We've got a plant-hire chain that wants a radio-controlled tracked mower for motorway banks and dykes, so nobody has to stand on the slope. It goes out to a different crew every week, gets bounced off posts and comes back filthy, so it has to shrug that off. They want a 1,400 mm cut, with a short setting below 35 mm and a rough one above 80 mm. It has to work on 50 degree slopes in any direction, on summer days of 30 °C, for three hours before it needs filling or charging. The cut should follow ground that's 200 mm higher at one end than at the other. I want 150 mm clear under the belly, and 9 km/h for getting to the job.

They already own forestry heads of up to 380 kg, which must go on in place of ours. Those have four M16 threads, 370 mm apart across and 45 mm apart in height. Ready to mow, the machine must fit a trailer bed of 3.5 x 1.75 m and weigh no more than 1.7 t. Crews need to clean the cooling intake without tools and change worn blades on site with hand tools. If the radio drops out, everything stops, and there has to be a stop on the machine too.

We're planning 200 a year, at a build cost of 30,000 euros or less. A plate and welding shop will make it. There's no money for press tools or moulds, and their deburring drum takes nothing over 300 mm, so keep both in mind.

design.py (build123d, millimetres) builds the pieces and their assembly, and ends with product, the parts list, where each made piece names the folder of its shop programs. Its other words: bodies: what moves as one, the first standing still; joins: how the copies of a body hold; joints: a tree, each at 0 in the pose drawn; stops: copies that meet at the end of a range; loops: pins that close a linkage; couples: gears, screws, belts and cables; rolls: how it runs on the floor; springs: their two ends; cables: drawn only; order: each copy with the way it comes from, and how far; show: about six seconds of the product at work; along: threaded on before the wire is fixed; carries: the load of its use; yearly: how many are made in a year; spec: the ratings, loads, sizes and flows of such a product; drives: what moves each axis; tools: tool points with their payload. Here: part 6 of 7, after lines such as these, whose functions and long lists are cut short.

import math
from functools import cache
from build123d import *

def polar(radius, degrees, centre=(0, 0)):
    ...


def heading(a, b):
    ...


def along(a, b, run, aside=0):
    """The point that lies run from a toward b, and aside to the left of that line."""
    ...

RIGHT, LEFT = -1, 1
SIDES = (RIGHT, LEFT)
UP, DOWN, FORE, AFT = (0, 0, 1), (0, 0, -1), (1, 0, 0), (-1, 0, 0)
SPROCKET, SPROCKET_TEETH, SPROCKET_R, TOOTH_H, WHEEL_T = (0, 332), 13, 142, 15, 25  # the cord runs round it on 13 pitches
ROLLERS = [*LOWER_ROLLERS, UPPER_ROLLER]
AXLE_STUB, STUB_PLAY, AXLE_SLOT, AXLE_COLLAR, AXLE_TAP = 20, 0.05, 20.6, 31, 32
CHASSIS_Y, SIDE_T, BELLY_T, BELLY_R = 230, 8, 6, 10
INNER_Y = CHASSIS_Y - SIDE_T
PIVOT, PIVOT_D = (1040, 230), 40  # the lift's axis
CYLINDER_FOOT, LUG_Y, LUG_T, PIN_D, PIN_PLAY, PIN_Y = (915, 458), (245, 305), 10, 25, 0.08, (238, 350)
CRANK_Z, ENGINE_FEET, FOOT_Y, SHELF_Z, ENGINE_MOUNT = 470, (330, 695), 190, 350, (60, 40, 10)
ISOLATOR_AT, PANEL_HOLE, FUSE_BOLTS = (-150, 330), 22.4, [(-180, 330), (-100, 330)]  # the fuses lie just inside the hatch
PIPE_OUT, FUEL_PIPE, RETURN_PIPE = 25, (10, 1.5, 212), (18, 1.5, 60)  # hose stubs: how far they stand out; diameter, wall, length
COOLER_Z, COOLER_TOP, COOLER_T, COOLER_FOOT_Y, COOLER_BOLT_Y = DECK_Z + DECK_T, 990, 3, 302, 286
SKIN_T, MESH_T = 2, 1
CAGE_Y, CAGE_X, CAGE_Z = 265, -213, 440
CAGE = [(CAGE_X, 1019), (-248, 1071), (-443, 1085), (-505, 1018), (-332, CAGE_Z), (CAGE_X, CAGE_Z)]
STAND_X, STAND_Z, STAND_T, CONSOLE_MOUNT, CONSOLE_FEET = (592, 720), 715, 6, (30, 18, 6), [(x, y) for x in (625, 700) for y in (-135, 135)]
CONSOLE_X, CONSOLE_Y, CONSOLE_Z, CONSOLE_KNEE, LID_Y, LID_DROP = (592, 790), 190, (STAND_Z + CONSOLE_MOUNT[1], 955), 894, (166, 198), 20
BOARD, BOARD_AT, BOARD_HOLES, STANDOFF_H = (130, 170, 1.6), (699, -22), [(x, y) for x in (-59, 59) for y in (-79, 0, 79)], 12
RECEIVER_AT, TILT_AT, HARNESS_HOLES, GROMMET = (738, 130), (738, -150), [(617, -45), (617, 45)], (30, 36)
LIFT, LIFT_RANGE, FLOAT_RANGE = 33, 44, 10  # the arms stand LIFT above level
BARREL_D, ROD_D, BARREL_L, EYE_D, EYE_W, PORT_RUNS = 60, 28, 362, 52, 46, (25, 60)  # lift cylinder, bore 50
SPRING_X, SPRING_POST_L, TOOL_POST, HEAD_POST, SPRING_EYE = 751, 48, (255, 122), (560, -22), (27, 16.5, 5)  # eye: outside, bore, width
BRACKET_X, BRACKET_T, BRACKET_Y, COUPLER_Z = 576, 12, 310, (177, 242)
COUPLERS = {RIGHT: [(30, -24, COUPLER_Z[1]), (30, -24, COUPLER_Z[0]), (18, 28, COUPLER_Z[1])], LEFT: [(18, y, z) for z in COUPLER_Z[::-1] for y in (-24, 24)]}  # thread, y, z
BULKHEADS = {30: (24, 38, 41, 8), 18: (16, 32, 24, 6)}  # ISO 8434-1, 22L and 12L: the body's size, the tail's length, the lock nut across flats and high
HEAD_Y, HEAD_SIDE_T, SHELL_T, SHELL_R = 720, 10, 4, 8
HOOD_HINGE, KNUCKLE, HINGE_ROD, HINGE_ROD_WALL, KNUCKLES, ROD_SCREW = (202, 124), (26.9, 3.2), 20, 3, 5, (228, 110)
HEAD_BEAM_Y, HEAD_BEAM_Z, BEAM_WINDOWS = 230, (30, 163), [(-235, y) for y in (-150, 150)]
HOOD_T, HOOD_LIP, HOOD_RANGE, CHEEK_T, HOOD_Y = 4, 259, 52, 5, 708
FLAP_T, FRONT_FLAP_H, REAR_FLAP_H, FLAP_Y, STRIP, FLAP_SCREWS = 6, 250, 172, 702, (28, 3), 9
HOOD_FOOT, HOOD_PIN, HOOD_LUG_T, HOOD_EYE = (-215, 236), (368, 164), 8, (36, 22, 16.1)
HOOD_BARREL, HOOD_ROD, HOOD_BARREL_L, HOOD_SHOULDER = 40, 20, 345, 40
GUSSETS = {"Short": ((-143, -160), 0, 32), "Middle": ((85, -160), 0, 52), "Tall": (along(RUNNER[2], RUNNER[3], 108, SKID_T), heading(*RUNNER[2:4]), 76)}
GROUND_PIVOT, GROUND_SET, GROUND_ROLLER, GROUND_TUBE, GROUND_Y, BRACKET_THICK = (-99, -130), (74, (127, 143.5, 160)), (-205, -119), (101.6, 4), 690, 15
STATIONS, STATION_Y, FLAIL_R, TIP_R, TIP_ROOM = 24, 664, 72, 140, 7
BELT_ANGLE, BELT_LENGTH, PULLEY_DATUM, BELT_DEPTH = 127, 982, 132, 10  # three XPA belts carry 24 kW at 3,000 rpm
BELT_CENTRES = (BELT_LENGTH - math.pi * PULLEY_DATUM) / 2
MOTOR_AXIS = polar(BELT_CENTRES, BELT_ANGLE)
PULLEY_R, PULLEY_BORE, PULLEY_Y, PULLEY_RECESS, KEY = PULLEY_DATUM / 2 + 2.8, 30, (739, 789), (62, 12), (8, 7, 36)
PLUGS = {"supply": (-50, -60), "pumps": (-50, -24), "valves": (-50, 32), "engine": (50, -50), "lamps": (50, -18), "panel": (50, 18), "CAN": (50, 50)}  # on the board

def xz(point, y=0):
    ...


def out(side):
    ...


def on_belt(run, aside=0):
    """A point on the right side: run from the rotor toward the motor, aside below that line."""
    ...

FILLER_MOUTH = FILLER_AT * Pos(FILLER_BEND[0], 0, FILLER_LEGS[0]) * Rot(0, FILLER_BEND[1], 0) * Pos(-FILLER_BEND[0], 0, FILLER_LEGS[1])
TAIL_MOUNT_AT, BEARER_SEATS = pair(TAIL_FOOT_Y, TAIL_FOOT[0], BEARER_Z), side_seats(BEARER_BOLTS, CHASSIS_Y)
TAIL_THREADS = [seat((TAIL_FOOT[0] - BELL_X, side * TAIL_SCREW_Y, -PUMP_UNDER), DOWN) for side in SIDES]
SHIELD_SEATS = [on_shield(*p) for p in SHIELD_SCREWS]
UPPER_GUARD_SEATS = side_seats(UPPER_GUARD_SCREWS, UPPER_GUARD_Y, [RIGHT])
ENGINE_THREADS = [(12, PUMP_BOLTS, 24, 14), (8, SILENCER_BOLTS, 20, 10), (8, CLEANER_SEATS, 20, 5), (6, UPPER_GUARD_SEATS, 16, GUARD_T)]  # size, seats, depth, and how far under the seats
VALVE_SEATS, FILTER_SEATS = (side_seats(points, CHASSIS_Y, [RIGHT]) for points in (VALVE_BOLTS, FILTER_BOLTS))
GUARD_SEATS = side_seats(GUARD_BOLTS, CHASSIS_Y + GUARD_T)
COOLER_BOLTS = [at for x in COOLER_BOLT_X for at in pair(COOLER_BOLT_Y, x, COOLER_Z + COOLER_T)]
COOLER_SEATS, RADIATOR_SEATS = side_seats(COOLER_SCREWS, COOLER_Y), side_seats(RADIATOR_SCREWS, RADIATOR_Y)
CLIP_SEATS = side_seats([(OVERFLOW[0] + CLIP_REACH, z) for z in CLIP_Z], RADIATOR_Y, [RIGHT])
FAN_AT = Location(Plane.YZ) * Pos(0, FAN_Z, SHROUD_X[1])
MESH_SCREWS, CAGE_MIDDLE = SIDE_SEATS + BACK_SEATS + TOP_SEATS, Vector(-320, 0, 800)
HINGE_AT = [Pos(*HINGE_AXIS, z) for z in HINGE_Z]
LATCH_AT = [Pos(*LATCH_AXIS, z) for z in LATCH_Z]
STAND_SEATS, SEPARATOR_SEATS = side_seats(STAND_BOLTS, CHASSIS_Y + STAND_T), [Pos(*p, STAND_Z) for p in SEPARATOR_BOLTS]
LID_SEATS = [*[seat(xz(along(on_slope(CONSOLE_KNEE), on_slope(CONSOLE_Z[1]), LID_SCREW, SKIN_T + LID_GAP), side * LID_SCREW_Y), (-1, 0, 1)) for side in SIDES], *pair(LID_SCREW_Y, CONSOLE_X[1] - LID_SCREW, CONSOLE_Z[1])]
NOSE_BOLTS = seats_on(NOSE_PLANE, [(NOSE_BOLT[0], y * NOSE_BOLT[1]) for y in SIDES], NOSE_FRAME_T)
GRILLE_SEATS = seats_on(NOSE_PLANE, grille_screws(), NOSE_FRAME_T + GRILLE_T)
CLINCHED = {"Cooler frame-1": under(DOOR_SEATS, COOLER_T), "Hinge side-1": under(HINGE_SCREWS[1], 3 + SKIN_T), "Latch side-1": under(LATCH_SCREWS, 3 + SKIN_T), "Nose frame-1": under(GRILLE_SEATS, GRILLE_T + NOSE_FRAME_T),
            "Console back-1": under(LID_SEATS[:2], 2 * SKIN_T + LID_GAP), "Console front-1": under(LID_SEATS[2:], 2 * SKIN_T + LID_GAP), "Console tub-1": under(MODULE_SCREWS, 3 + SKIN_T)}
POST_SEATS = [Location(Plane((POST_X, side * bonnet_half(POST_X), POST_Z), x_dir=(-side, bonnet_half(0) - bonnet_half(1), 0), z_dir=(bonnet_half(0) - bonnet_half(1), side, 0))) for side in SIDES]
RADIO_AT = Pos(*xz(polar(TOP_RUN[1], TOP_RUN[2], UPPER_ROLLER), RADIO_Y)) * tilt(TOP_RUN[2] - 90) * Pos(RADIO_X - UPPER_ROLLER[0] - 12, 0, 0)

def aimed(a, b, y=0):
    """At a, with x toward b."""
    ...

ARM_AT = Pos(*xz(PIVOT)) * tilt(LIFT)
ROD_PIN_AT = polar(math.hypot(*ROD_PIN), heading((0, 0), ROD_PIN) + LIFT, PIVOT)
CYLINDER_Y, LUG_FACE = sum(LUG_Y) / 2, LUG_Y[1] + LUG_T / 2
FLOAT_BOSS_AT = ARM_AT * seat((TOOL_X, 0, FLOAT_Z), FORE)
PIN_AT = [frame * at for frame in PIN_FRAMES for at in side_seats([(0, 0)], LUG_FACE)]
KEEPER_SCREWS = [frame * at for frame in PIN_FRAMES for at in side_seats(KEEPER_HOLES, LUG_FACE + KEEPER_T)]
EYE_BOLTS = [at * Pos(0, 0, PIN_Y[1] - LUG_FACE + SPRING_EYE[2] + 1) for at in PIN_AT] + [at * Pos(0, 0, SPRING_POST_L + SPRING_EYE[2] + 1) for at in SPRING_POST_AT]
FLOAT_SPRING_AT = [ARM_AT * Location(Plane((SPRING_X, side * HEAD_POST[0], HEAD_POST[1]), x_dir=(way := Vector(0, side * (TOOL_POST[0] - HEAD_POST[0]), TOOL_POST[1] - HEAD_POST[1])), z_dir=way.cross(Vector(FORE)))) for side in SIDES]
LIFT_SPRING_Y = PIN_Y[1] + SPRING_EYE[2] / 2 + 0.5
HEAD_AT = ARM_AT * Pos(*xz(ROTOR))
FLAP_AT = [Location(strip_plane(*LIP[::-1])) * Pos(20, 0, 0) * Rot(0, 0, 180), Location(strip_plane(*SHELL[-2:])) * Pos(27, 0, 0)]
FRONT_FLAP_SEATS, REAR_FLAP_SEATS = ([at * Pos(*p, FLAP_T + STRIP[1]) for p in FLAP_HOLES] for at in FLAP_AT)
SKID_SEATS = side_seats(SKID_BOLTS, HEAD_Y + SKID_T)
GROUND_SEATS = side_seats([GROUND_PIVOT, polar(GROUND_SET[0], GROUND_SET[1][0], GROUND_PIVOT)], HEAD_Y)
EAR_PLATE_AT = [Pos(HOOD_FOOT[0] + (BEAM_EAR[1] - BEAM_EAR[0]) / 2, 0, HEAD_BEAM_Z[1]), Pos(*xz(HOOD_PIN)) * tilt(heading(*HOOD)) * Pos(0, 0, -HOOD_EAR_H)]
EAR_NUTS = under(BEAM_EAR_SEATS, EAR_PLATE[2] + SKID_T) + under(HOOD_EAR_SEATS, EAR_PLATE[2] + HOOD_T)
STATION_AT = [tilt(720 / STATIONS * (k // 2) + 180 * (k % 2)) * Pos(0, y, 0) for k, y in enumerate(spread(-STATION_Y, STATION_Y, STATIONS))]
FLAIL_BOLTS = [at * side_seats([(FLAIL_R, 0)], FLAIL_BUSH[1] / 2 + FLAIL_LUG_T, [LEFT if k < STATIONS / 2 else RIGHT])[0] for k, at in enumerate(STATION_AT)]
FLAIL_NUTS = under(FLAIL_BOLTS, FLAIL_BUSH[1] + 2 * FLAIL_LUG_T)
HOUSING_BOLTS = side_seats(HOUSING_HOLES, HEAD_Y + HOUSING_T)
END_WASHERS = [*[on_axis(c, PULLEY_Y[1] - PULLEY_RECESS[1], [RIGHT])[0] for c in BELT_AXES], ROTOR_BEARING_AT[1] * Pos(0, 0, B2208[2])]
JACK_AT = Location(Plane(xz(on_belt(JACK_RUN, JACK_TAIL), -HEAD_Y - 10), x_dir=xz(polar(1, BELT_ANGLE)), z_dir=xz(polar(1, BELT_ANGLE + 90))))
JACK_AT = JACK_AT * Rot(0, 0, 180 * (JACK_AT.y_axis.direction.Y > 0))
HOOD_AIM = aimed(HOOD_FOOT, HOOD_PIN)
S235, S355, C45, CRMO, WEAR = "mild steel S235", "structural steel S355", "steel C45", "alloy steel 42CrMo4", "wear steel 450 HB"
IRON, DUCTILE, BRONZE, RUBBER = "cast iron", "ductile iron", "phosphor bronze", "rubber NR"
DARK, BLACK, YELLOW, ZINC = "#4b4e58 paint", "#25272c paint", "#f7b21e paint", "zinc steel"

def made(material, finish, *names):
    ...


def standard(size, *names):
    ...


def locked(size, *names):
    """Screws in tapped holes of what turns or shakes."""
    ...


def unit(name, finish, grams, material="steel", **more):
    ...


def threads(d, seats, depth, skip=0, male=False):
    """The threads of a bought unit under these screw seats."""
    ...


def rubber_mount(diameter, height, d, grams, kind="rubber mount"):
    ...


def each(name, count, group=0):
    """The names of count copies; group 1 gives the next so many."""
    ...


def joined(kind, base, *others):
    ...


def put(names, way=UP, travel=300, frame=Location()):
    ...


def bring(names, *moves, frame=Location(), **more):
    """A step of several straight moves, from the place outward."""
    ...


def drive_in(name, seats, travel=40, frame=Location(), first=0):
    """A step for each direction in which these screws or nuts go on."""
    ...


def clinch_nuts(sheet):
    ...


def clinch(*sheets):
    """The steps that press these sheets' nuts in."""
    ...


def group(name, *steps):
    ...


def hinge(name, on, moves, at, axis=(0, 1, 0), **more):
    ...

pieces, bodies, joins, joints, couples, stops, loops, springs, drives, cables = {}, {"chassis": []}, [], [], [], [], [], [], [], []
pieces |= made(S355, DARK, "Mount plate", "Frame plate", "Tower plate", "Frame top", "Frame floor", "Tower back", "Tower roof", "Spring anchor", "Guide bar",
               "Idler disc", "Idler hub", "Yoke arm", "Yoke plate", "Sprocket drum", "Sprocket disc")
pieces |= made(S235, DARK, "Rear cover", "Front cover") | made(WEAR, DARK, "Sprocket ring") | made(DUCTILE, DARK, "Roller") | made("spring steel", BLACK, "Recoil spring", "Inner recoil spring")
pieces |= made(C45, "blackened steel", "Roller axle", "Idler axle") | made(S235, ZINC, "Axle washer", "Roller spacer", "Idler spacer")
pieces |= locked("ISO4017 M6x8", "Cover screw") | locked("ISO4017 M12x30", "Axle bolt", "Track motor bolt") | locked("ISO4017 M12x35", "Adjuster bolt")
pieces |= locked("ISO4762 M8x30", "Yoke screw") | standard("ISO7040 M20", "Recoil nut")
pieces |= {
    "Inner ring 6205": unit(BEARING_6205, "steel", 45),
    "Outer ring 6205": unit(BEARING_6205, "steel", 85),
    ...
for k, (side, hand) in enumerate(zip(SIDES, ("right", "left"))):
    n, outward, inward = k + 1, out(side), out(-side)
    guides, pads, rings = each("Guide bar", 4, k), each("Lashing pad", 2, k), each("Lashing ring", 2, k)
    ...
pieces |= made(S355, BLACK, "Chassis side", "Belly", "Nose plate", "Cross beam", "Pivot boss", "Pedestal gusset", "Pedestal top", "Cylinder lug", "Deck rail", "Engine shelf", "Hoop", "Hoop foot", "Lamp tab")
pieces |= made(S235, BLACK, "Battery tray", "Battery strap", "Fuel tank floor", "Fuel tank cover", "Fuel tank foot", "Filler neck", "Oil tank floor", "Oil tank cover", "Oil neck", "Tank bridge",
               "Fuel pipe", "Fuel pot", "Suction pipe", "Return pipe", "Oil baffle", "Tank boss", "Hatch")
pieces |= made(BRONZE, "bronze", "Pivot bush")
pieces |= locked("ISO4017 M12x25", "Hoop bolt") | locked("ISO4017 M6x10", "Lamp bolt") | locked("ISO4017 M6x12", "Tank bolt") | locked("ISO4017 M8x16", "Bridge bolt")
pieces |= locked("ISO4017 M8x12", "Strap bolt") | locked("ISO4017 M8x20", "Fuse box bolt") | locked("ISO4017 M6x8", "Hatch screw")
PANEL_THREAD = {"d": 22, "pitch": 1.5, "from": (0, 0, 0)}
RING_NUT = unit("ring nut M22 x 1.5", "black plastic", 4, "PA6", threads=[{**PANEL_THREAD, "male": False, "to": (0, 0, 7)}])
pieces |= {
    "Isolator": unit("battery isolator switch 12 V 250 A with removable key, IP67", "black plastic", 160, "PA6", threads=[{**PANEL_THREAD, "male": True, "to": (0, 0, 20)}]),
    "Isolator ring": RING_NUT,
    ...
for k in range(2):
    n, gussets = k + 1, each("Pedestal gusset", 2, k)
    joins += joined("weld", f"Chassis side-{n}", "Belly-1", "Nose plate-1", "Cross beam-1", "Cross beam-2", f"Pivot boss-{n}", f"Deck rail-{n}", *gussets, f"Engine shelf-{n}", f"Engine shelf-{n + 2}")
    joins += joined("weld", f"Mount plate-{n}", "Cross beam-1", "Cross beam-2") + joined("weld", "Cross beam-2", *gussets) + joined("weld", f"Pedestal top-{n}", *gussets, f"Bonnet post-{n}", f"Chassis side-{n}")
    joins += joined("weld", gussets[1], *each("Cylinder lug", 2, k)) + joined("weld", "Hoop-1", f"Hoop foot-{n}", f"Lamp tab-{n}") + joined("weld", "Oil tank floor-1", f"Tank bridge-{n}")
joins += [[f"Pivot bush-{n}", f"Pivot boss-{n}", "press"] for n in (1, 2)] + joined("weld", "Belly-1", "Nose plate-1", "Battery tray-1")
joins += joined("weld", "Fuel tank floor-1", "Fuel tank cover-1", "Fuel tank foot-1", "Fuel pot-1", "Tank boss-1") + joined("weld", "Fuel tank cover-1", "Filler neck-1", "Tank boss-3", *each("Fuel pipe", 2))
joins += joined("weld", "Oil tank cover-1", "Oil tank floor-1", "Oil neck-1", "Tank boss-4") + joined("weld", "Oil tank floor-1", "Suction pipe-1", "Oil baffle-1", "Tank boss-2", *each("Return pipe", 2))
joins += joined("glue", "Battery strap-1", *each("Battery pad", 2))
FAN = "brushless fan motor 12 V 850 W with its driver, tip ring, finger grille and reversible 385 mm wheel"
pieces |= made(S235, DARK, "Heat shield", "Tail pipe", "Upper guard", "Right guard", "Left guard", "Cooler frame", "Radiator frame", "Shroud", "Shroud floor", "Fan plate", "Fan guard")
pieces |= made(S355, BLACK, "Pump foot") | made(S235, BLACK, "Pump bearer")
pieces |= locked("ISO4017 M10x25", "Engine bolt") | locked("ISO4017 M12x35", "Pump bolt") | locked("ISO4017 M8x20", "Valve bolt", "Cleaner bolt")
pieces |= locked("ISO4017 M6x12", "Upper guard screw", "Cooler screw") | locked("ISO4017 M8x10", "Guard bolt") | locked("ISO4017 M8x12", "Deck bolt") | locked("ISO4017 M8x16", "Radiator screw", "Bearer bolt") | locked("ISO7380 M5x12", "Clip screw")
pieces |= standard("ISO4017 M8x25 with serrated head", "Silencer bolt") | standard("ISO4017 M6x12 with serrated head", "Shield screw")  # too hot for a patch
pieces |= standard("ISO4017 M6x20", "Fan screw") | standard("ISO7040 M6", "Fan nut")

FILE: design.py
pieces |= {
    "Engine": unit("three-cylinder water-cooled diesel engine 28.2 kW at 2600 rpm, with starter and its relay, 100 A alternator, speed sensor, fuel lift pump, run solenoid, throttle actuator and SAE B coupling", BLACK, 185000, "cast iron",
                   threads=[t for row in ENGINE_THREADS for t in threads(*row)]),
    "Engine mount": rubber_mount(*ENGINE_MOUNT, 340, "fail-safe rubber mount with interlocking steel cups"),
    "Pump stack": unit("tandem of three closed-circuit piston pumps (18 and 18 cm3 with 350 bar reliefs, 34 cm3 with 250 bar reliefs, 12 V proportional) and two gear pumps", BLACK, 78000, "cast iron",
                       threads=threads(10, TAIL_THREADS, 18)),
    "Valve block": unit("valve block for lift (180 bar), hood (60 bar), brakes and speed range (25 bar, from a port of their own), 12 V, with relief and load-holding valves, a float valve that bypasses the lift's, and pressure sensor", "aluminium", 9000, threads=threads(8, VALVE_SEATS, 16, SIDE_T)),
    "Oil filter": unit("hydraulic charge filter 10 micron", "#3f9c86 paint", 1500, threads=threads(8, FILTER_SEATS, 16, SIDE_T)),
    "Silencer": unit("spark-arresting silencer for a 1.6 litre diesel", BLACK, 5500, threads=threads(6, SHIELD_SEATS, 14, 2)),
    "Air cleaner": unit("dry air cleaner 6 inch with rain cap, in a bracket with a quick-release band", "#3a3c42 plastic", 2400, "PP"),
    "Oil cooler": unit("aluminium bar-and-plate oil cooler 500 x 470, 15 kW", BLACK, 13000, "aluminium", threads=threads(6, COOLER_SEATS, 12, COOLER_T)),
    "Radiator": unit("aluminium radiator 490 x 470, 30 kW", BLACK, 9000, "aluminium", threads=threads(8, RADIATOR_SEATS, 16, COOLER_T) + threads(5, CLIP_SEATS, 12, COOLER_T)),
    "Hose grommet": unit("hose grommet 30 x 38 for 3 mm sheet", "black rubber", 10, "rubber EPDM"),
    "Hose clip": unit("P-clip 9 x 12", ZINC, 4),
    "Fan motor": unit(FAN, "black plastic", 2900, "PA6-GF30"),
    "Fan wheel": unit(FAN, "black plastic", 700, "PA6-GF30"),
}
bodies["fan"] = ["Fan wheel-1"]
joints += [hinge("fan", "chassis", "fan", FAN_AT.position, FORE)]
# 700 W at the shaft draw 0.8 m3/s through mesh and both cores: with 8 kW from the oil and 23 kW from the engine, the coolant stays at 80 C on a 30 C day
drives += [{"joint": "fan", "by": ["Fan motor-1", "Fan wheel-1"], "rated": 1.9, "peak": 2.6, "speed": 21000}]
joins += joined("weld", "Fan plate-1", "Shroud-1", "Shroud floor-1", "Fan guard-1") + joined("weld", "Shroud-1", "Shroud floor-1") + joined("weld", "Silencer-1", "Tail pipe-1")
engine_steps = [put("Pump bearer-1", UP, 400), *drive_in("Bearer bolt", BEARER_SEATS, 30), put(each("Engine mount", 6), UP, 40), put(["Valve block-1", "Oil filter-1"], out(LEFT), 40), put(each("Valve bolt", 4), out(RIGHT), 40),
                group("power unit", put("Engine-1"), put("Pump stack-1", FORE, 60), put(each("Pump bolt", 2), FORE, 40), put("Pump foot-1", DOWN, 40), put(each("Engine bolt", 2, 3), DOWN, 40)),
                put("@power unit", UP, 900), put(each("Engine bolt", 6), UP, 40),
                group("fan", put("Shroud-1"), put("Fan plate-1", AFT, 100), put("Shroud floor-1", AFT, 100), put("Fan guard-1", FORE, 100), put(each("Hose grommet", 2), FORE, 100),
                      put(["Fan motor-1", "Fan wheel-1"], FORE, 160), put(each("Fan screw", 4), FORE, 30), put(each("Fan nut", 4), AFT, 30)),
                group("radiator", put("Radiator frame-1"), put("Radiator-1", DOWN, 550), *drive_in("Radiator screw", RADIATOR_SEATS),
                      put(each("Hose clip", 2), out(RIGHT), 20), put(each("Clip screw", 2), out(RIGHT), 20)),
                group("oil cooler", put("Cooler frame-1"), *clinch("Cooler frame-1"), put("Oil cooler-1", DOWN, 550), *drive_in("Cooler screw", COOLER_SEATS)),
                put("@fan", AFT, 400), put("@radiator", AFT, 400), put("@oil cooler", UP, 600), put(each("Deck bolt", len(COOLER_BOLTS)), UP, 30)]
exhaust_steps = [group("exhaust", put("Silencer-1"), put("Tail pipe-1", FORE, 80), put("Heat shield-1", AFT, 450), *drive_in("Shield screw", SHIELD_SEATS, 20)),
                 put("@exhaust", out(RIGHT)), put(each("Silencer bolt", 2), out(RIGHT), 40), put("Air cleaner-1", out(LEFT)), put(each("Cleaner bolt", 2), out(LEFT), 30),
                 put(["Upper guard-1", "Right guard-1"], out(RIGHT), 60), put("Left guard-1", out(LEFT), 60), *drive_in("Upper guard screw", UPPER_GUARD_SEATS), *drive_in("Guard bolt", GUARD_SEATS)]

# Cage, console, bonnet and transmitter
HINGE, LATCH, RADIO_SET = "steel butt hinge 58 x 54 with a stop at 100 degrees", "adjustable over-centre toggle latch 100 mm, 1 kN", "2.4 GHz proportional radio transmitter with lithium battery"
pieces |= made(S235, YELLOW, "Hinge side", "Latch side", "Cage top", "Cage back", "Console tub", "Console back", "Console front", "Console lid", "Bonnet", "Nose frame")
pieces |= made(S235, BLACK, "Console stand", "Grille", "Bonnet post") | made("FR4", "green plastic", "Controller board")
pieces |= standard("CLINCH M5", "Clinch nut") | standard("ISO7380 M5x10", "Mesh screw") | standard("ISO7040 M5", "Mesh nut") | locked("ISO7380 M5x8", "Latch screw", "Grille screw") | locked("ISO7380 M5x10", "Console screw")
pieces |= locked("ISO4017 M8x16", "Stand bolt") | locked("ISO4017 M6x10", "Console bolt", "Bonnet bolt") | standard("ISO4032 M10", "Panel nut") | locked("ISO4762 M4x6", "Board screw")
pieces |= {name: unit(f"woven stainless wire mesh 1 mm, cut for the {name.split()[0].lower()}", "#c9c8c4 paint", grams, "stainless steel 304") for name, grams in (("Side mesh", 160), ("Back mesh", 400), ("Top mesh", 190))}
pieces |= {
    "Hinge screw": {"bought": "ISO7380 M5x8 with locking patch", "finish": "blackened steel"},
    "Fixed leaf": unit(HINGE, DARK, 70),
    "Door leaf": unit(HINGE, DARK, 45),
    "Latch base": unit(LATCH, ZINC, 60),
    "Latch lever": unit(LATCH, ZINC, 70),
    "Latch catch": unit("catch plate for a toggle latch", ZINC, 18),
    "Water separator": unit("diesel filter with water separator", "aluminium", 900, "aluminium", threads=threads(8, SEPARATOR_SEATS, 16, STAND_T)),
    "Grommet": unit("split cable grommet 36 for 2 mm sheet, with strain relief, IP65", "black rubber", 6, "rubber EPDM"),  # its insert grips each cable; drawn as one opening
    "Console mount": rubber_mount(*CONSOLE_MOUNT, 35),
    "Lid seal": unit("self-adhesive closed-cell EPDM foam seal 3 mm, cut for the lid", "black rubber", 8, "foam"),
    "Stop button": unit("emergency stop switch 22 mm, 2 NC, 10 A, IP67", "red plastic", 60, "PC", threads=[{**PANEL_THREAD, "male": True, "to": (0, 0, -45)}]),
    "Key switch": unit("key switch 22 mm, off-run-start, 12 V 30 A, IP67", "chrome", 90, threads=[{**PANEL_THREAD, "male": True, "to": (0, 0, -45)}]),
    "Panel ring": RING_NUT,
    "Beacon": unit("LED beacon with sounder 12 V 6 W", "#d21f2b plastic", 150, "PC", threads=threads(10, [Pos()], 16, male=True)),
    "Aerial": unit("2.4 GHz stub aerial", "black plastic", 25, "ABS", threads=threads(10, [Pos()], 16, male=True)),
    "Board spacer": unit("hexagon spacer M4 x 12", "brass", 3, "brass", threads=threads(4, [Pos(0, 0, STANDOFF_H)], STANDOFF_H)),
    "Receiver": unit("2.4 GHz radio receiver with CAN and two stop contacts, 12 V 3 W, IP67", "black plastic", 250, "PA6"),
    "Tilt sensor": unit("two-axis inclinometer with CAN, 12 V 0.5 W, IP67", "black plastic", 80, "PA6"),
    "Transmitter": unit(RADIO_SET, "#ee3048 plastic", 1500, "PA6"),
    "Control deck": unit(RADIO_SET, "black plastic", 350, "PA6"),
    "Strap clip": unit(RADIO_SET, "stainless steel", 25),
}
bodies["cage"] = ["Hinge side-1", "Latch side-1", "Cage top-1", "Cage back-1", *each("Side mesh", 2), "Back mesh-1", "Top mesh-1", *each("Mesh screw", len(MESH_SCREWS)), *each("Mesh nut", len(MESH_SCREWS)),
                  *each("Door leaf", 3), *each("Hinge screw", 6, 1), *each("Latch base", 2), *each("Latch screw", 4, 1), *clinch_nuts("Hinge side-1"), *clinch_nuts("Latch side-1")]
joints += [hinge("cage door", "chassis", "cage", HINGE_AT[1].position, UP, range=[0, 100], after={"latch 1": 60, "latch 2": 60}, holds_by="hand")]
bodies["transmitter"] = ["Transmitter-1", "Control deck-1", *each("Strap clip", 2)]
joints += [{"name": "transmitter", "type": "slide", "on": "chassis", "moves": "transmitter", "at": tuple(RADIO_AT.position), "axis": tuple(RADIO_AT.z_axis.direction), "range": [0, 300], "loose": True}]
for n, at in enumerate(LATCH_AT, 1):
    bodies[f"latch {n}"] = [f"Latch lever-{n}"]
    joints += [hinge(f"latch {n}", "cage", f"latch {n}", at.position, UP, range=[0, 60], holds_by=[f"Latch base-{n}", f"Latch lever-{n}"])]
joins += [[side, wall, "weld"] for side in ("Hinge side-1", "Latch side-1") for wall in ("Cage top-1", "Cage back-1")] + joined("weld", "Cage top-1", "Cage back-1")
joins += joined("weld", "Console tub-1", "Console back-1", "Console front-1") + joined("glue", "Console lid-1", "Lid seal-1") + joined("weld", "Bonnet-1", "Nose frame-1")
joins += [[nut, sheet, "press"] for sheet in CLINCHED for nut in clinch_nuts(sheet)]
console_steps = [
    group("stand", put("Console stand-1"), put("Water separator-1", DOWN, 60), put(["Stand bolt-5", "Stand bolt-6"], UP, 30), put(each("Console mount", 4), UP, 30)),
    put("@stand", UP, 500), *drive_in("Stand bolt", STAND_SEATS),
    *[group(f"console {wall}", put(f"Console {wall}-1"), *clinch(f"Console {wall}-1")) for wall in ("back", "front")],
    group("console", put("Console tub-1"), *clinch("Console tub-1"), put("@console back", AFT, 100), put("@console front", FORE, 100),
          put(each("Grommet", 2), UP, 250), put(each("Board spacer", 6), UP, 250), put(each("Board screw", 6, 1), DOWN, 20)),
    put("@console", UP, 400), put(each("Console bolt", 4), UP, 20), put("Controller board-1", UP, 250), put(each("Board screw", 6), UP, 20),
    put(["Receiver-1", "Tilt sensor-1"], UP, 250), put(each("Console screw", 4, 1), UP, 20),
    group("lid", put("Console lid-1"), put("Lid seal-1", DOWN, 80), put(["Stop button-1", "Key switch-1", "Beacon-1", "Aerial-1"], UP, 60), put(each("Panel ring", 2) + each("Panel nut", 2), DOWN, 60)),
    put("@lid", UP, 100), *drive_in("Console screw", LID_SEATS, 20)]

cage_steps = [
    group("cage", put("Cage back-1"), put("Cage top-1"), put("Hinge side-1", out(RIGHT), 40), put("Latch side-1", out(LEFT), 40), *clinch("Hinge side-1", "Latch side-1"),
          *[bring(f"Side mesh-{k + 1}", (35, 0, -100), (400, 0, 0), turn={"at": (0, side * (CAGE_Y - SKIN_T), CAGE[2][1] - 6), "axis": FORE, "angle": -30 * side}) for k, side in enumerate(SIDES)],
          bring("Top mesh-1", (40, 0, -110), (400, 0, 0)), bring("Back mesh-1", (20, 0, -10), (400, 0, 0)), *drive_in("Mesh screw", MESH_SCREWS, 20),
          *[bring(f"Mesh nut-{k + 1}", at.z_axis.direction * -16, CAGE_MIDDLE - at.position, (400, 0, 0)) for k, at in enumerate(MESH_SCREWS)]),
    put("@cage", AFT, 100), *[put([f"Fixed leaf-{n}", f"Door leaf-{n}"], out(RIGHT), 30) for n in (1, 2, 3)], put(each("Hinge screw", 12), out(RIGHT), 20),
    put(each("Latch catch", 2), out(LEFT), 30), *[put([f"Latch base-{n}", f"Latch lever-{n}"], out(LEFT), 30) for n in (1, 2)], put(each("Latch screw", 8), out(LEFT), 20)]
bonnet_steps = [group("nose frame", put("Nose frame-1"), *clinch("Nose frame-1")),
                group("bonnet", put("Bonnet-1"), put("@nose frame", FORE, 40), put("Grille-1", FORE, 40), *drive_in("Grille screw", GRILLE_SEATS, 20)),
                put("@bonnet", UP, 500), *drive_in("Bonnet bolt", NOSE_BOLTS + POST_SEATS, 20), put("Tank cap-1", UP, 40, FILLER_MOUTH)]

# Lift and float
LIFT_CYLINDER = "double-acting hydraulic cylinder 50/28 x 170, 180 bar"  # the valve block holds the load, or opens both sides to the tank to let the head float
pieces |= made(S355, DARK, "Arm plate", "Arm web", "Arm hub", "Tool plate", "Tool rib", "Keeper", "Right bracket", "Left bracket", "Float plate", "Float pin", "Float rib", "Coupling plate", "Spring post")
pieces |= made(CRMO, "blackened steel", "Pivot pin", "Cylinder pin") | made(C45, ZINC, "Float sleeve", "Lock spacer") | made(BRONZE, "bronze", "Thrust ring", "Float bush")
pieces |= locked("ISO4017 M12x30", "Float bolt") | locked("ISO4017 M8x12", "Keeper screw") | locked("ISO4017 M12x45", "Sleeve bolt") | locked("ISO4026 M12x20", "Hub screw")
pieces |= standard("ISO4017 M16x35 with serrated head", "Coupling bolt") | standard("ISO4017 M16x35 10.9 with serrated head", "Lock bolt")
pieces |= {
    "Float washer": pieces["Axle washer"],
    "Grease nipple": unit("grease nipple DIN 71412 A M12 x 1.75", ZINC, 12, threads=threads(12, [Pos()], 8, male=True)),
    "Lift barrel": unit(LIFT_CYLINDER, BLACK, 4300),
    "Lift rod": unit(LIFT_CYLINDER, "chrome", 2500),
    "Lift spring": unit("tension spring 7 x 44 x 260, 13 N/mm, with chain", ZINC, 1700, "spring steel"),  # spring and chain are one piece, and the chain hangs slack in the upper third of the lift
    "Float spring": unit("tension spring 7 x 40 x 165, 30 N/mm, with chain", ZINC, 950, "spring steel"),
    "Large coupler": unit("flat-face hydraulic quick coupling 3/4 inch, 350 bar, bulkhead M30 x 2", ZINC, 950, threads=threads(30, [Pos()], BULKHEADS[30][1], male=True)),
    "Small coupler": unit("flat-face hydraulic quick coupling 3/8 inch, 350 bar, bulkhead M18 x 1.5", ZINC, 300, threads=threads(18, [Pos()], BULKHEADS[18][1], male=True)),
    "Large coupler nut": unit("bulkhead lock nut ISO 8434-1 M30 x 2", ZINC, 45, threads=threads(30, [Pos(0, 0, BULKHEADS[30][3])], BULKHEADS[30][3])),
    "Small coupler nut": unit("bulkhead lock nut ISO 8434-1 M18 x 1.5", ZINC, 12, threads=threads(18, [Pos(0, 0, BULKHEADS[18][3])], BULKHEADS[18][3])),
    "Eye bolt": unit("shoulder bolt 16 x 6, M12 x 18, with locking patch", ZINC, 45, threads=threads(12, [Pos()], 18, SPRING_EYE[2] + 1, male=True)),
    "Dust cap": unit("dust cap for a quick coupling, on a tether", "#3d6fd6 plastic", 25, "PVC"),
}
bodies["arms"] = [*each("Arm plate", 4), *each("Arm web", 4), *each("Arm hub", 2), *each("Pivot pin", 2), *each("Hub screw", 2), *each("Grease nipple", 2), "Tool plate-1", *each("Tool rib", 2), "Pivot boss-3", "Float bush-1",
                  *each("Spring post", 2), *each("Cylinder pin", 2, 1), *each("Keeper", 2, 1), *each("Keeper screw", 4, 1), *each("Eye bolt", 2, 1), *each("Eye bolt", 2, 2),
                  "Right bracket-1", "Left bracket-1", *each("Large coupler", 2), *each("Small coupler", 5), *each("Large coupler nut", 2), *each("Small coupler nut", 5)]
bodies["head"] = ["Float plate-1", "Float pin-1", "Grease nipple-3", "Float washer-1", "Float bolt-1", *each("Thrust ring", 4), *each("Float sleeve", 4), *each("Sleeve bolt", 4), *each("Float rib", 2), "Coupling plate-1",
                  *each("Coupling bolt", 4), *each("Lock spacer", 4), *each("Lock bolt", 4), *each("Spring post", 2, 1), *each("Eye bolt", 2, 3)]
ALONG_ARM = tuple(ARM_AT.x_axis.direction)
joints += [hinge("lift", "chassis", "arms", xz(PIVOT), out(RIGHT), range=[-LIFT_RANGE, 0]),
           hinge("float", "arms", "head", FLOAT_BOSS_AT.position, ALONG_ARM, range=[-FLOAT_RANGE, FLOAT_RANGE], holds_by="load")]
stops += [{"joint": "float", "at": way * FLOAT_RANGE, "between": ["Float sleeve-1", "Tool plate-1"]} for way in (-1, 1)]
# Both cylinders pull, 24 kN each at 180 bar, on a lever of 169 to 249 mm; the drive names the right one and gives the torque of both at the shortest lever
drives += [{"joint": "lift", "by": ["Lift barrel-1", "Lift rod-1"], "rated": 7300, "peak": 8100, "speed": 11, "brake": True}]
arm_steps, cylinder_steps = [], []
for k, (side, hand) in enumerate(zip(SIDES, ("right", "left"))):
    n, plates, webs, y = k + 1, each("Arm plate", 2, k), each("Arm web", 2, k), side * CYLINDER_Y
    joins += [[plate, other, "weld"] for plate in plates for other in (*webs, f"Arm hub-{n}", "Tool plate-1", f"{hand.title()} bracket-1")]
    joins += joined("weld", f"Tool rib-{n}", "Tool plate-1", "Pivot boss-3", plates[0])
    joins += joined("weld", "Tool plate-1", f"Spring post-{n}") + [[f"Float rib-{n}", plate, "weld"] for plate in ("Float plate-1", "Coupling plate-1")]
    bodies[f"{hand} barrel"], bodies[f"{hand} rod"] = [f"Lift barrel-{n}"], [f"Lift rod-{n}"]
    joints += [hinge(f"{hand} barrel", "chassis", f"{hand} barrel", xz(CYLINDER_FOOT, y)),
               {"name": f"{hand} rod", "type": "slide", "on": f"{hand} barrel", "moves": f"{hand} rod", "at": xz(CYLINDER_FOOT, y), "axis": xz(polar(1, heading(CYLINDER_FOOT, ROD_PIN_AT))), "range": [-1, 169]}]
    loops += [{"between": [f"{hand} rod", "arms"], "at": xz(ROD_PIN_AT, y), "axis": out(LEFT)}]
    springs += [{"copy": f"Lift spring-{n}", "from": ["chassis", xz(CYLINDER_FOOT, side * LIFT_SPRING_Y)], "to": ["arms", xz(ROD_PIN_AT, side * LIFT_SPRING_Y)]},
                {"copy": f"Float spring-{n}", "from": ["head", tuple(FLOAT_SPRING_AT[k].position)], "to": ["arms", tuple((ARM_AT * Pos(SPRING_X, side * TOOL_POST[0], TOOL_POST[1])).position)]}]
    arm_steps += [group(f"{hand} arm", put(plates[0]), put(webs, out(side), 80), put(plates[1], out(side), 80), put(f"Arm hub-{n}", out(side), 100)), put(f"@{hand} arm", AFT, 100, ARM_AT)]
    cylinder_steps += [bring([f"Lift barrel-{n}", f"Lift rod-{n}"], (0, 0, 47), (-24, 0, 23), (0, side * 500, 0))]
joins += joined("weld", "Tool plate-1", "Pivot boss-3") + joined("press", "Pivot boss-3", "Float bush-1") + joined("weld", "Float plate-1", "Float pin-1")
lift_steps = [
    group("arms", put("Tool plate-1"), put("Pivot boss-3", FORE, 100, ARM_AT), put(each("Spring post", 2), FORE, 40, ARM_AT), put(each("Tool rib", 2), AFT, 100, ARM_AT), *arm_steps,
          put(["Right bracket-1", "Left bracket-1"], UP, 60, ARM_AT), put("Float bush-1", FORE, 100, ARM_AT), put(each("Large coupler", 2) + each("Small coupler", 5), FORE, 60, ARM_AT),
          put(each("Large coupler nut", 2) + each("Small coupler nut", 5), AFT, 30, ARM_AT)),
    put("@arms", FORE, 900, ARM_AT), *[bring(f"Pivot pin-{k + 1}", (0, side * 150, 0), (0, 0, 900)) for k, side in enumerate(SIDES)],
    bring(each("Hub screw", 2), (-30, 0, 0), (0, 0, -200)), *[bring(f"Grease nipple-{k + 1}", (0, side * 30, 0), (0, 0, -200)) for k, side in enumerate(SIDES)],
    *cylinder_steps, *drive_in("Cylinder pin", PIN_AT, 120), put(each("Keeper", 2), AFT, 4), put(each("Keeper", 2, 1), AFT, 10, ARM_AT), *drive_in("Keeper screw", KEEPER_SCREWS, 20),
    put("Lift spring-1", out(RIGHT), 60), put("Lift spring-2", out(LEFT), 60), *drive_in("Eye bolt", EYE_BOLTS[:4], 30),
    group("float frame", put("Float plate-1"), put("Float pin-1", AFT, 60, ARM_AT), put(each("Float rib", 2), FORE, 60, ARM_AT), put("Coupling plate-1", FORE, 60, ARM_AT),
          put("Grease nipple-3", FORE, 20, ARM_AT),
          *[step for n, up in enumerate((1, 1, -1, -1), 1) for step in (group(f"roll lock {n}", put(f"Lock bolt-{n}"), put(f"Lock spacer-{n}", AFT, 40, ARM_AT)),
                                                                        bring(f"@roll lock {n}", (16, 0, 0), (0, 0, 400 * up), frame=ARM_AT))]),
    put("@float frame", FORE, 150, ARM_AT), put("Float washer-1", AFT, 10, ARM_AT), put("Float bolt-1", AFT, 32, ARM_AT), put(each("Thrust ring", 2), UP, 100, ARM_AT), put(each("Thrust ring", 2, 1), DOWN, 100, ARM_AT),
    *[bring(each(name, 2, k), (-run, 0, 0), (0, 0, 400 * up), frame=ARM_AT) for name, run in (("Float sleeve", 30), ("Sleeve bolt", 50)) for k, up in enumerate((1, -1))]]

# Flail head
HOOD_CYLINDER = "double-acting hydraulic cylinder 32/20 x 100, 180 bar"
HEAD_MOTOR = "reversible cast-iron hydraulic gear motor 28 cm3, 250 bar, SAE A flange, with outrigger bearing, 250 bar cross-line reliefs and anti-cavitation valves"
BEARING_2208 = "sealed self-aligning ball bearing 2208-2RS, 40 x 80 x 23"  # takes 1.5 degrees of the welded sides' lean
HEAD_WELDED = ["Right side", "Left side", "Shell", "Beam back", "Beam top", "Arch rib", "Front rib", "Rear rib", "Jack lug"]
pieces |= made(S355, YELLOW, *HEAD_WELDED, "Beam end", "Beam ear", "Knuckle", "Rod flag", "Hood", "Hood cheek", "Hood rib", "Hood ear", "Ear plate", "Motor plate") | made(S235, YELLOW, "Flap strip", "Guard cover", "Guard band", "Guard post")
pieces |= made(S355, DARK, "Skid plate", "Runner", "Short gusset", "Middle gusset", "Tall gusset")
pieces |= made(S355, BLACK, "Roller bracket", "Ground tube", "Ground hub", "Ground stub", "Rotor tube", "Rotor end", "Flail lug") | made(S355, ZINC, "Hinge rod")
pieces |= made(CRMO, "blackened steel", "Drive stub", "Idle stub", "Flail bush") | made(WEAR, BLACK, "Flail") | made(C45, ZINC, "Bearing housing") | made(IRON, "blackened steel", "Pulley")
pieces |= made(RUBBER, "#6f6a68 rubber", "Front flap", "Rear flap") | made(S355, YELLOW, "Shell brace")
pieces |= standard("ISO4017 M12x45 10.9", "Flail bolt") | standard("ISO4017 M12x35", "Skid bolt") | standard("ISO7040 M12", "Flail nut", "Skid nut", "Hood nut") | standard("ISO7089 M12", "Hood washer")
pieces |= standard("ISO4017 M6x20", "Flap screw") | standard("ISO7040 M6", "Flap nut") | standard("ISO4017 M10x90", "Jack screw") | standard("ISO4032 M10", "Jack nut")
pieces |= standard("ISO4017 M8x25", "Ear bolt") | standard("ISO7040 M8", "Ear nut")
pieces |= locked("ISO4017 M8x12", "Flag screw") | locked("ISO4762 M10x25", "Stub screw", "Motor screw") | locked("ISO4017 M10x20", "Housing bolt") | locked("ISO4017 M12x30", "End bolt") | locked("ISO4017 M6x80", "Guard screw")
pieces |= standard("ISO4017 M12x25 with serrated head", "Bracket bolt") | standard("ISO4017 M10x20 with serrated head", "Motor plate bolt")  # undone at each setting
pieces |= {
    "End washer": pieces["Axle washer"],
    "Inner ring 2208": unit(BEARING_2208, "steel", 160),
    "Outer ring 2208": unit(BEARING_2208, "steel", 340),
    "Hood barrel": unit(HOOD_CYLINDER, BLACK, 1700),
    "Hood rod": unit(HOOD_CYLINDER, "chrome", 950),
    "Head motor": unit(HEAD_MOTOR, BLACK, 9700, "cast iron"),
    "Motor shaft": unit(HEAD_MOTOR, "steel", 750, threads=threads(12, [Pos(0, 0, PULLEY_Y[1] - PULLEY_RECESS[1] - 1 - HEAD_Y)], AXLE_TAP)),
    "Hood pin": unit("shoulder screw ISO 7379 16 x 40, M12", ZINC, 115, threads=threads(12, [Pos()], 18, HOOD_SHOULDER, male=True)),
    "Circlip": unit("internal circlip DIN 472 80 x 2.5", "blackened steel", 22, "spring steel", flexible=True),
    "Key": unit("parallel key DIN 6885 A 8 x 7 x 36", "steel", 15),
    "Belt": unit("matched set of three V-belts XPA 982", "black rubber", 330, "rubber"),
}


def on_head(point, y=0):
    return tuple((HEAD_AT * Pos(*xz(point, y))).position)


def ear_steps(where, k):
    """Welds a pair of ears onto their plate, and bolts it on."""
    frame = HEAD_AT * EAR_PLATE_AT[k]
    return [group(f"{where.lower()} ears", put(f"Ear plate-{k + 1}"), put(each(f"{where} ear", 2), UP, 60, frame)), put(f"@{where.lower()} ears", UP, 60, frame), put(each("Ear bolt", 4, k), UP, 40, frame)]


GROUND_RINGS, ROTOR_RINGS = ({name: each(f"{name} ring {size}", 2, before) for name in ("Inner", "Outer")} for size, before in ((6205, 2 * len(ROLLERS)), (2208, 0)))
GUSSET_NAMES = [f"{name} gusset" for name in GUSSETS]
bodies["head"] += [*[f"{name}-1" for name in (*HEAD_WELDED, "Shell brace", "Hinge rod", "Rod flag", "Flag screw", "Hood pin", "Hood washer", "Hood nut", "Rear flap", "Belt", "Circlip", "Motor plate", "Head motor", "Jack screw", "Jack nut", "Guard cover", "Guard band")],
                   *[copy for name in ("Beam end", "Beam ear", "Skid plate", "Runner", *GUSSET_NAMES, "Roller bracket", "Ground stub", "Bearing housing", "Motor screw") for copy in each(name, 2)],
                   "Knuckle-2", "Knuckle-4", "Ear plate-1", *each("Ear bolt", 4), *each("Ear nut", 4), "Flap strip-2", *each("Flap screw", FLAP_SCREWS, 1), *each("Flap nut", FLAP_SCREWS, 1), *each("Skid bolt", 8), *each("Skid nut", 8), *each("Bracket bolt", 4),
                   *GROUND_RINGS["Inner"], *ROTOR_RINGS["Outer"], *each("Housing bolt", 12), *each("Motor plate bolt", 3), *each("Guard post", 6), *each("Guard screw", 6)]
bodies["hood"] = ["Hood-1", *each("Hood cheek", 2), *each("Hood rib", 2), *each("Hood ear", 2), "Knuckle-1", "Knuckle-3", "Knuckle-5", "Hood pin-2", "Hood washer-2", "Hood nut-2",
                  "Ear plate-2", *each("Ear bolt", 4, 1), *each("Ear nut", 4, 1), "Front flap-1", "Flap strip-1", *each("Flap screw", FLAP_SCREWS), *each("Flap nut", FLAP_SCREWS)]
bodies["hood barrel"], bodies["hood rod"] = ["Hood barrel-1"], ["Hood rod-1"]
bodies["ground roller"] = ["Ground tube-1", *each("Ground hub", 2), *GROUND_RINGS["Outer"]]
bodies["motor shaft"] = ["Motor shaft-1", "Pulley-2", "Key-2", "End washer-2", "End bolt-2"]
bodies["rotor"] = ["Rotor tube-1", *each("Rotor end", 2), "Drive stub-1", "Idle stub-1", *each("Stub screw", 12), *each("Flail lug", 2 * STATIONS), *ROTOR_RINGS["Inner"], "Pulley-1", "Key-1",
                   "End washer-1", "End bolt-1", "End washer-3", "End bolt-3", *[copy for name in ("Flail bush", "Flail bolt", "Flail nut") for copy in each(name, STATIONS)]]
joints += [hinge("hood", "head", "hood", on_head(HOOD_HINGE), out(RIGHT), range=[0, HOOD_RANGE]), hinge("hood barrel", "head", "hood barrel", on_head(HOOD_FOOT)),
           {"name": "hood rod", "type": "slide", "on": "hood barrel", "moves": "hood rod", "at": on_head(HOOD_FOOT), "axis": tuple((HEAD_AT * HOOD_AIM).x_axis.direction), "range": [-98, 2]},
           hinge("ground roller", "head", "ground roller", on_head(GROUND_ROLLER)), hinge("head motor", "head", "motor shaft", on_head(MOTOR_AXIS, -HEAD_Y)), hinge("rotor", "head", "rotor", on_head((0, 0)))]
loops += [{"between": ["hood rod", "hood"], "at": on_head(HOOD_PIN), "axis": out(LEFT)}]
couples += [{"follows": "rotor", "drive": "head motor", "between": ["Pulley-1", "Pulley-2"], "belt": "Belt-1"}]
# 84 L/min turn the motor at 3,000 rpm, and its reliefs hold it to 250 bar and 105 Nm; 70 Nm at that speed take all of the engine, so the board slows the tracks as the engine's speed sags.
# The hood's cylinder pulls 2.9 kN at 60 bar on 60 mm or more, and the valve block holds it
drives += [{"joint": "head motor", "by": ["Head motor-1", "Motor shaft-1"], "rated": 70, "peak": 105, "speed": 18000},
           {"joint": "hood", "by": ["Hood barrel-1", "Hood rod-1"], "rated": 160, "peak": 175, "speed": 30, "brake": True}]
flail_steps = []
for k, at in enumerate(STATION_AT):
    blades, outward = each("Flail", 2, k), tuple((HEAD_AT * at).x_axis.direction)
    bodies[f"flail {k + 1}"] = blades
    joints += [hinge(f"flail {k + 1}", "rotor", f"flail {k + 1}", (HEAD_AT * at * Pos(FLAIL_R, 0, 0)).position, slack=True, holds_by="load")]
    flail_steps += [group(f"flail {k + 1}", put(f"Flail bush-{k + 1}"), put(blades[0], out(RIGHT), 20), put(blades[1], out(LEFT), 20)), put(f"@flail {k + 1}", outward, 60),
                    bring(f"Flail bolt-{k + 1}", (0, 0, 75), (200, 0, 0), frame=HEAD_AT * FLAIL_BOLTS[k]), bring(f"Flail nut-{k + 1}", (0, 0, 35), (200, 0, 0), frame=HEAD_AT * FLAIL_NUTS[k])]
joins += joined("weld", "Shell-1", "Right side-1", "Left side-1", "Beam back-1", "Beam top-1", *each("Beam end", 2), "Knuckle-2", "Knuckle-4", *each("Spring post", 2, 1))
joins += joined("weld", "Shell brace-1", "Shell-1", "Right side-1", "Left side-1")
joins += joined("weld", "Beam top-1", "Beam back-1", *each("Beam end", 2)) + joined("weld", "Ear plate-1", *each("Beam ear", 2)) + joined("weld", "Left side-1", "Arch rib-1") + joined("weld", "Right side-1", "Front rib-1", "Rear rib-1", "Jack lug-1")
joins += joined("weld", "Hood-1", *each("Hood cheek", 2), *each("Hood rib", 2), "Knuckle-1", "Knuckle-3", "Knuckle-5") + joined("weld", "Ear plate-2", *each("Hood ear", 2)) + joined("weld", "Hinge rod-1", "Rod flag-1")
joins += joined("weld", "Rotor tube-1", *each("Rotor end", 2), *each("Flail lug", 2 * STATIONS)[2:-2]) + joined("weld", "Rotor tube-1", "Flail lug-2", f"Flail lug-{2 * STATIONS - 1}")
joins += joined("weld", "Rotor end-1", "Flail lug-1") + joined("weld", "Rotor end-2", f"Flail lug-{2 * STATIONS}")
joins += joined("weld", "Ground tube-1", *each("Ground hub", 2)) + joined("weld", "Guard cover-1", "Guard band-1", *each("Guard post", 6))
skid_steps, ground_steps, bearing_steps = [], [], []
for k, (side, hand) in enumerate(zip(SIDES, ("right", "left"))):
    n, outward, gussets, stub = k + 1, out(side), [f"{name}-{k + 1}" for name in GUSSET_NAMES], ("Drive stub-1", "Idle stub-1")[k]
    rings, bearing = ([table[name][k] for name in ("Outer", "Inner")] for table in (GROUND_RINGS, ROTOR_RINGS))
    joins += joined("weld", f"Skid plate-{n}", f"Runner-{n}", *gussets) + joined("weld", f"Runner-{n}", *gussets) + joined("weld", f"Roller bracket-{n}", f"Ground stub-{n}")
    joins += [[rings[0], f"Ground hub-{n}", "press"], [rings[1], f"Ground stub-{n}", "press"], [bearing[1], stub, "press"]]
    skid_steps += [group(f"{hand} skid", put(f"Skid plate-{n}"), put(f"Runner-{n}", outward, 60), put(gussets, outward, 60)), put(f"@{hand} skid", outward, 60)]
    ground_steps += [put(rings, outward, 30), group(f"{hand} bracket", put(f"Roller bracket-{n}"), put(f"Ground stub-{n}", out(-side), 30)), put(f"@{hand} bracket", outward, 40)]
    bearing_steps += [put(stub, outward, 100), put(each("Stub screw", 6, k), outward, 40),
                      group(f"{hand} bearing", put(f"Bearing housing-{n}"), put(bearing, out(-side), 40), *[put("Circlip-1", out(-side), 20)] * (side == RIGHT)), put(f"@{hand} bearing", outward, 100)]
head_steps = [
    group("head", put("Shell-1"), put("Shell brace-1", DOWN, 100, HEAD_AT), put("Beam back-1", AFT, 40, HEAD_AT), put(each("Beam end", 2), UP, 100, HEAD_AT), put("Beam top-1", UP, 60, HEAD_AT),
          put(["Knuckle-2", "Knuckle-4"], FORE, 40, HEAD_AT), put(each("Spring post", 2, 1), AFT, 40, HEAD_AT), put("Right side-1", out(RIGHT), 40), put("Left side-1", out(LEFT), 40),
          put(["Front rib-1", "Rear rib-1", "Jack lug-1"], out(RIGHT), 40), put("Arch rib-1", out(LEFT), 40), *ear_steps("Beam", 0),
          *[bring(f"Ear nut-{k + 1}", (0, 0, -15), Vector(*BEAM_WINDOWS[k // 2], at.position.Z) - at.position, (0, 0, 150), frame=HEAD_AT) for k, at in enumerate(EAR_NUTS[:4])],
          put("Motor plate-1", out(RIGHT), 40), bring(each("Motor plate bolt", 2), (0, 30, 0), (-300, 0, 200), frame=HEAD_AT), bring("Motor plate bolt-3", (0, 30, 0), (0, 0, -400), frame=HEAD_AT),
          bring(["Head motor-1", "Motor shaft-1"], (0, 80, 0), (0, 0, 300), frame=HEAD_AT), bring(each("Motor screw", 2), (0, 30, 0), (240, 0, 180), frame=HEAD_AT),
          group("rotor", put("Rotor tube-1"), put("Rotor end-1", out(RIGHT), 40), put("Rotor end-2", out(LEFT), 40),
                *[put(each("Flail lug", 2, k), FORE, 40, HEAD_AT * at) for k, at in enumerate(STATION_AT)], *flail_steps),
          put("@rotor", DOWN, 400, HEAD_AT), *bearing_steps, *drive_in("Housing bolt", HOUSING_BOLTS, 30),
          group("ground roller", put("Ground tube-1"), put("Ground hub-1", out(RIGHT), 40), put("Ground hub-2", out(LEFT), 40), *ground_steps),
          put("@ground roller", (-0.4, 0, -1), 200, HEAD_AT), *drive_in("Bracket bolt", GROUND_SEATS, 30), *skid_steps, *drive_in("Skid bolt", SKID_SEATS),
          *[bring(each("Skid nut", 4, k), (0, -side * 24, 0), (0, 0, -300), frame=HEAD_AT) for k, side in enumerate(SIDES)],
          group("jack", put("Jack screw-1"), put("Jack nut-1", DOWN, 70, HEAD_AT * JACK_AT)), put("@jack", UP, 60, HEAD_AT * JACK_AT),
          put(each("Key", 2), xz(polar(1, BELT_ANGLE)), 12, HEAD_AT), put(each("Pulley", 2), out(RIGHT), 70), {"put": ["Belt-1"], "in_place": "wound"},  # laid on with the motor swung in
          *drive_in("End washer", END_WASHERS, 20), *drive_in("End bolt", END_WASHERS),
          group("belt guard", put("Guard cover-1"), put(each("Guard post", 6), out(LEFT), 40), put("Guard band-1", out(LEFT), 80)), put("@belt guard", out(RIGHT), 100), put(each("Guard screw", 6), out(RIGHT), 90),
          group("hood", put("Hood-1"), put(["Knuckle-1", "Knuckle-3", "Knuckle-5"], AFT, 40, HEAD_AT), put("Hood cheek-1", out(RIGHT), 20), put("Hood cheek-2", out(LEFT), 20),
                put(each("Hood rib", 2), DOWN, 60, HEAD_AT), *ear_steps("Hood", 1), put(each("Ear nut", 4, 1), DOWN, 30, HEAD_AT * EAR_PLATE_AT[1]),
                put("Front flap-1", UP, 20, HEAD_AT * FLAP_AT[0]), put("Flap strip-1", UP, 20, HEAD_AT * FLAP_AT[0]),
                *drive_in("Flap screw", FRONT_FLAP_SEATS, 22, HEAD_AT), bring(each("Flap nut", FLAP_SCREWS), (0, 0, -10), (200, 0, 0), frame=HEAD_AT * FLAP_AT[0])),
          put("@hood", FORE, 300, HEAD_AT), group("hinge rod", put("Hinge rod-1"), put("Rod flag-1", out(RIGHT), 20)), put("@hinge rod", out(RIGHT), 1500), put("Flag screw-1", out(RIGHT), 20),
          put(["Hood barrel-1", "Hood rod-1"], UP, 100, HEAD_AT), put(each("Hood pin", 2), out(LEFT), 70), put(each("Hood washer", 2), out(RIGHT), 30), put(each("Hood nut", 2), out(RIGHT), 30),
          put("Rear flap-1", UP, 10, HEAD_AT * FLAP_AT[1]), put("Flap strip-2", UP, 10, HEAD_AT * FLAP_AT[1]), *drive_in("Flap screw", REAR_FLAP_SEATS, 22, HEAD_AT, FLAP_SCREWS),
          bring(each("Flap nut", FLAP_SCREWS, 1), (0, 0, -10), (200, 0, 0), frame=HEAD_AT * FLAP_AT[1])),
    put("@head", FORE, 300, HEAD_AT), *[bring(each("Coupling bolt", 2, k), (-37, 0, 0), (0, side * 700, 0), frame=ARM_AT) for k, side in enumerate(SIDES)],
    *[bring(f"Float spring-{k + 1}", (0, 0, 16), (0, side * 600, 0), frame=ARM_AT) for k, side in enumerate(SIDES)], *drive_in("Eye bolt", EYE_BOLTS[4:], 30, first=4)]

# Hoses and wiring
HOSE, LOOM = "#2b2c30 rubber", "black plastic"
FRAMES = {"chassis": Location(), "arms": ARM_AT, "head": HEAD_AT, "hood barrel": HEAD_AT * HOOD_AIM, "right barrel": aimed(CYLINDER_FOOT, ROD_PIN_AT, -CYLINDER_Y), "left barrel": aimed(CYLINDER_FOOT, ROD_PIN_AT, CYLINDER_Y)}


def on(body, point, way=None):
    """A point of a line in that body's own frame, and the line's direction there."""
    return body, (FRAMES[body] * Pos(*point)).position, way and (Rot(*FRAMES[body].orientation) * Pos(*way)).position


def line(d, finish, *route):
    """A hose or cable; a plain (x, y, z) lies on the chassis."""
    marks = [p if isinstance(p[0], str) else on("chassis", p) for p in route]
    legs = [(b[1] - a[1]).normalized() for a, b in zip(marks, marks[1:])]
    return {"d": d, "finish": finish, "through": [[body, tuple(point), tuple((before + after if way is None else way).normalized())]
                                                  for (body, point, way), before, after in zip(marks, legs[:1] + legs, legs + legs[-1:])]}


def port(point, way):
    return on("chassis", point, way)


def pipe_end(at, way=1):
    """The mouth of a tank's pipe: a line leaves it (way 1) or comes to it."""
    return port((at * Pos(0, 0, PIPE_OUT)).position, at.z_axis.direction * way)


def fuse(k, way):
    """The fuse box's terminals: battery, alternator, board, fan."""
    return port((FUSE_BOLTS[1][0] + 5 - 30 * k, 18 - INNER_Y, FUSE_BOLTS[1][1] + 30), way)


def isolator(stud, way):
    return port((ISOLATOR_AT[0] + 14 * stud, INNER_Y - 42, ISOLATOR_AT[1] + 6 * stud), way)


def plug(name, way=UP, aside=0):
    return port((BOARD_AT[0] + PLUGS[name][0], BOARD_AT[1] + PLUGS[name][1] + aside, CONSOLE_Z[0] + SKIN_T + STANDOFF_H + BOARD[2]), way)


def harness(name, hole, dx, dy, radius=36, over=805):
    """From a plug on the board, in a loop and down through one of the grommets."""
    start, (x, y) = plug(name), HARNESS_HOLES[hole]
    a, b = (start[1].X, start[1].Y), (x + dx, y + dy)
    middle, way = math.dist(a, b) / 2, heading(a, b)
    spread_by = max(middle - radius, 0)
    loop = [port((*along(a, b, middle + side * spread_by - radius * math.cos(math.radians(angle))), over + radius * math.sin(math.radians(angle))), (*polar(math.sin(math.radians(angle)), way), math.cos(math.radians(angle))))
            for side, angle in ((-1, 0), (-1, 60), (1, 120), (1, 180))]
    return [start, *loop, port((*b, CONSOLE_Z[0] + 8), DOWN), port((*b, STAND_Z - 12), DOWN)]


def coupler_ends(side, k):
    """The tail and the mouth of a quick coupling."""
    thread, y, z = COUPLERS[side][k]
    d, tail = BULKHEADS[thread][:2]
    return [on("arms", (BRACKET_X + BRACKET_T + run, side * BRACKET_Y + y, z), FORE) for run in (-tail, 8 * d)]


def motor_port(run, y, out_by=66):
    return on("head", xz(on_belt(BELT_CENTRES + run, -out_by), y), xz(polar(1, BELT_ANGLE + 90)))

# Hoses and leads are drawn from port to port, without their end fittings, clamps and ties
# Oil: a closed circuit for each track and for the head; an open one for lift and hood; charge pressure opens the brakes and shifts the speed range
for k, side in enumerate(SIDES):
    pump = 815 + 130 * k
    for up in (-1, 1):
        cables += [line(22, HOSE, port((78, side * 356, SPROCKET[1] + 22 * up), FORE), (260, side * 340, 345 + 20 * up), (440, side * 300, 348 + 20 * up), (555 + 22 * up, side * 226, 345 + 12 * up),
                        (655, side * (134 - 14 * up), 313), port((pump - 65 - 20 * up, side * (65 - 14 * up), 305), (1, -0.4 * side, 0.15)), port((pump + 20 - 20 * up, side * 30, CRANK_Z - 80), UP))]
    for j in range(2):  # brake and speed range
        cables += [line(12, "#2f8f78 rubber" if (side, j) == (RIGHT, 0) else HOSE, port((1290, -190 + 22 * k, 430 + 13 * j), AFT), *([(1150, -190, 405 + 13 * j)], [(1220, -155, 415 + 6 * j),
                        (1165 - 14 * j, -70, 398), (1160 - 14 * j, 60, 398), (1110, 150 + 14 * j, 402), (1010, 180 + 14 * j, 395)])[k], (880, side * 200, 372 + 13 * j), (760, side * 205, 322 + 13 * j), (660, side * (200 - 13 * j), 320),
                        (600 - 20 * j, side * 226, 392 + 13 * j), (440, side * 290, 405 + 13 * j), (220, side * 325, 385 + 13 * j), port((78, side * 330, SPROCKET[1] + 24 * j), AFT))]
    cables += [line(12, HOSE, port((78, side * 330, SPROCKET[1] - 24), FORE), (400, side * 290, 305), (505, side * 226, 322), (620, side * 140, 290), (725, side * 85, 320),
                    port((775, side * 40, CRANK_Z - 80), UP))]  # case drain
    cables += [line(14, HOSE, port((1290, -205 + 40 * k, 452 - 18 * j), (-1, k, -0.3 * k)), *[(1245, -110, 420 - 10 * j), (1215 - 18 * j, -40, 399), (1205 - 18 * j, 70, 399)][:3 * k], (1150 - 10 * k, side * (200 - 16 * (j + k)), 418),
                    (970, side * (180 - 16 * j), 415), (905 - 16 * j, side * 180, 480), (905 - 14 * j, side * 235, 530 + 18 * j),
                    on(f"{('right', 'left')[k]} barrel", (EYE_D + PORT_RUNS[j], 0, BARREL_D / 2 + 18), (1, 0, -0.5))) for j in range(2)]
# The hoses to the head run in two textile sleeves, which are drawn as solid lines round them
RIGHT_SLEEVE = [(1118, -200, 552), port((1102, -266, 580), (-0.3, -1, 0.25)), (1025, -372, 618), (1023, -400, 690), (1080, -386, 743), on("arms", (385, -345, 348)), on("arms", (446, -338, 282))]
LEFT_SLEEVE = [(1050, 188, 515), port((1030, 266, 585), (-0.4, 1, 0.7)), (985, 350, 650), (1015, 378, 735), (1095, 366, 765), on("arms", (378, 335, 335)), on("arms", (440, 320, 262))]  # 600 long, for 512 at the foot of the lift
cables += [line(66, "#55555c rubber", *RIGHT_SLEEVE), line(58, "#55555c rubber", *LEFT_SLEEVE)]
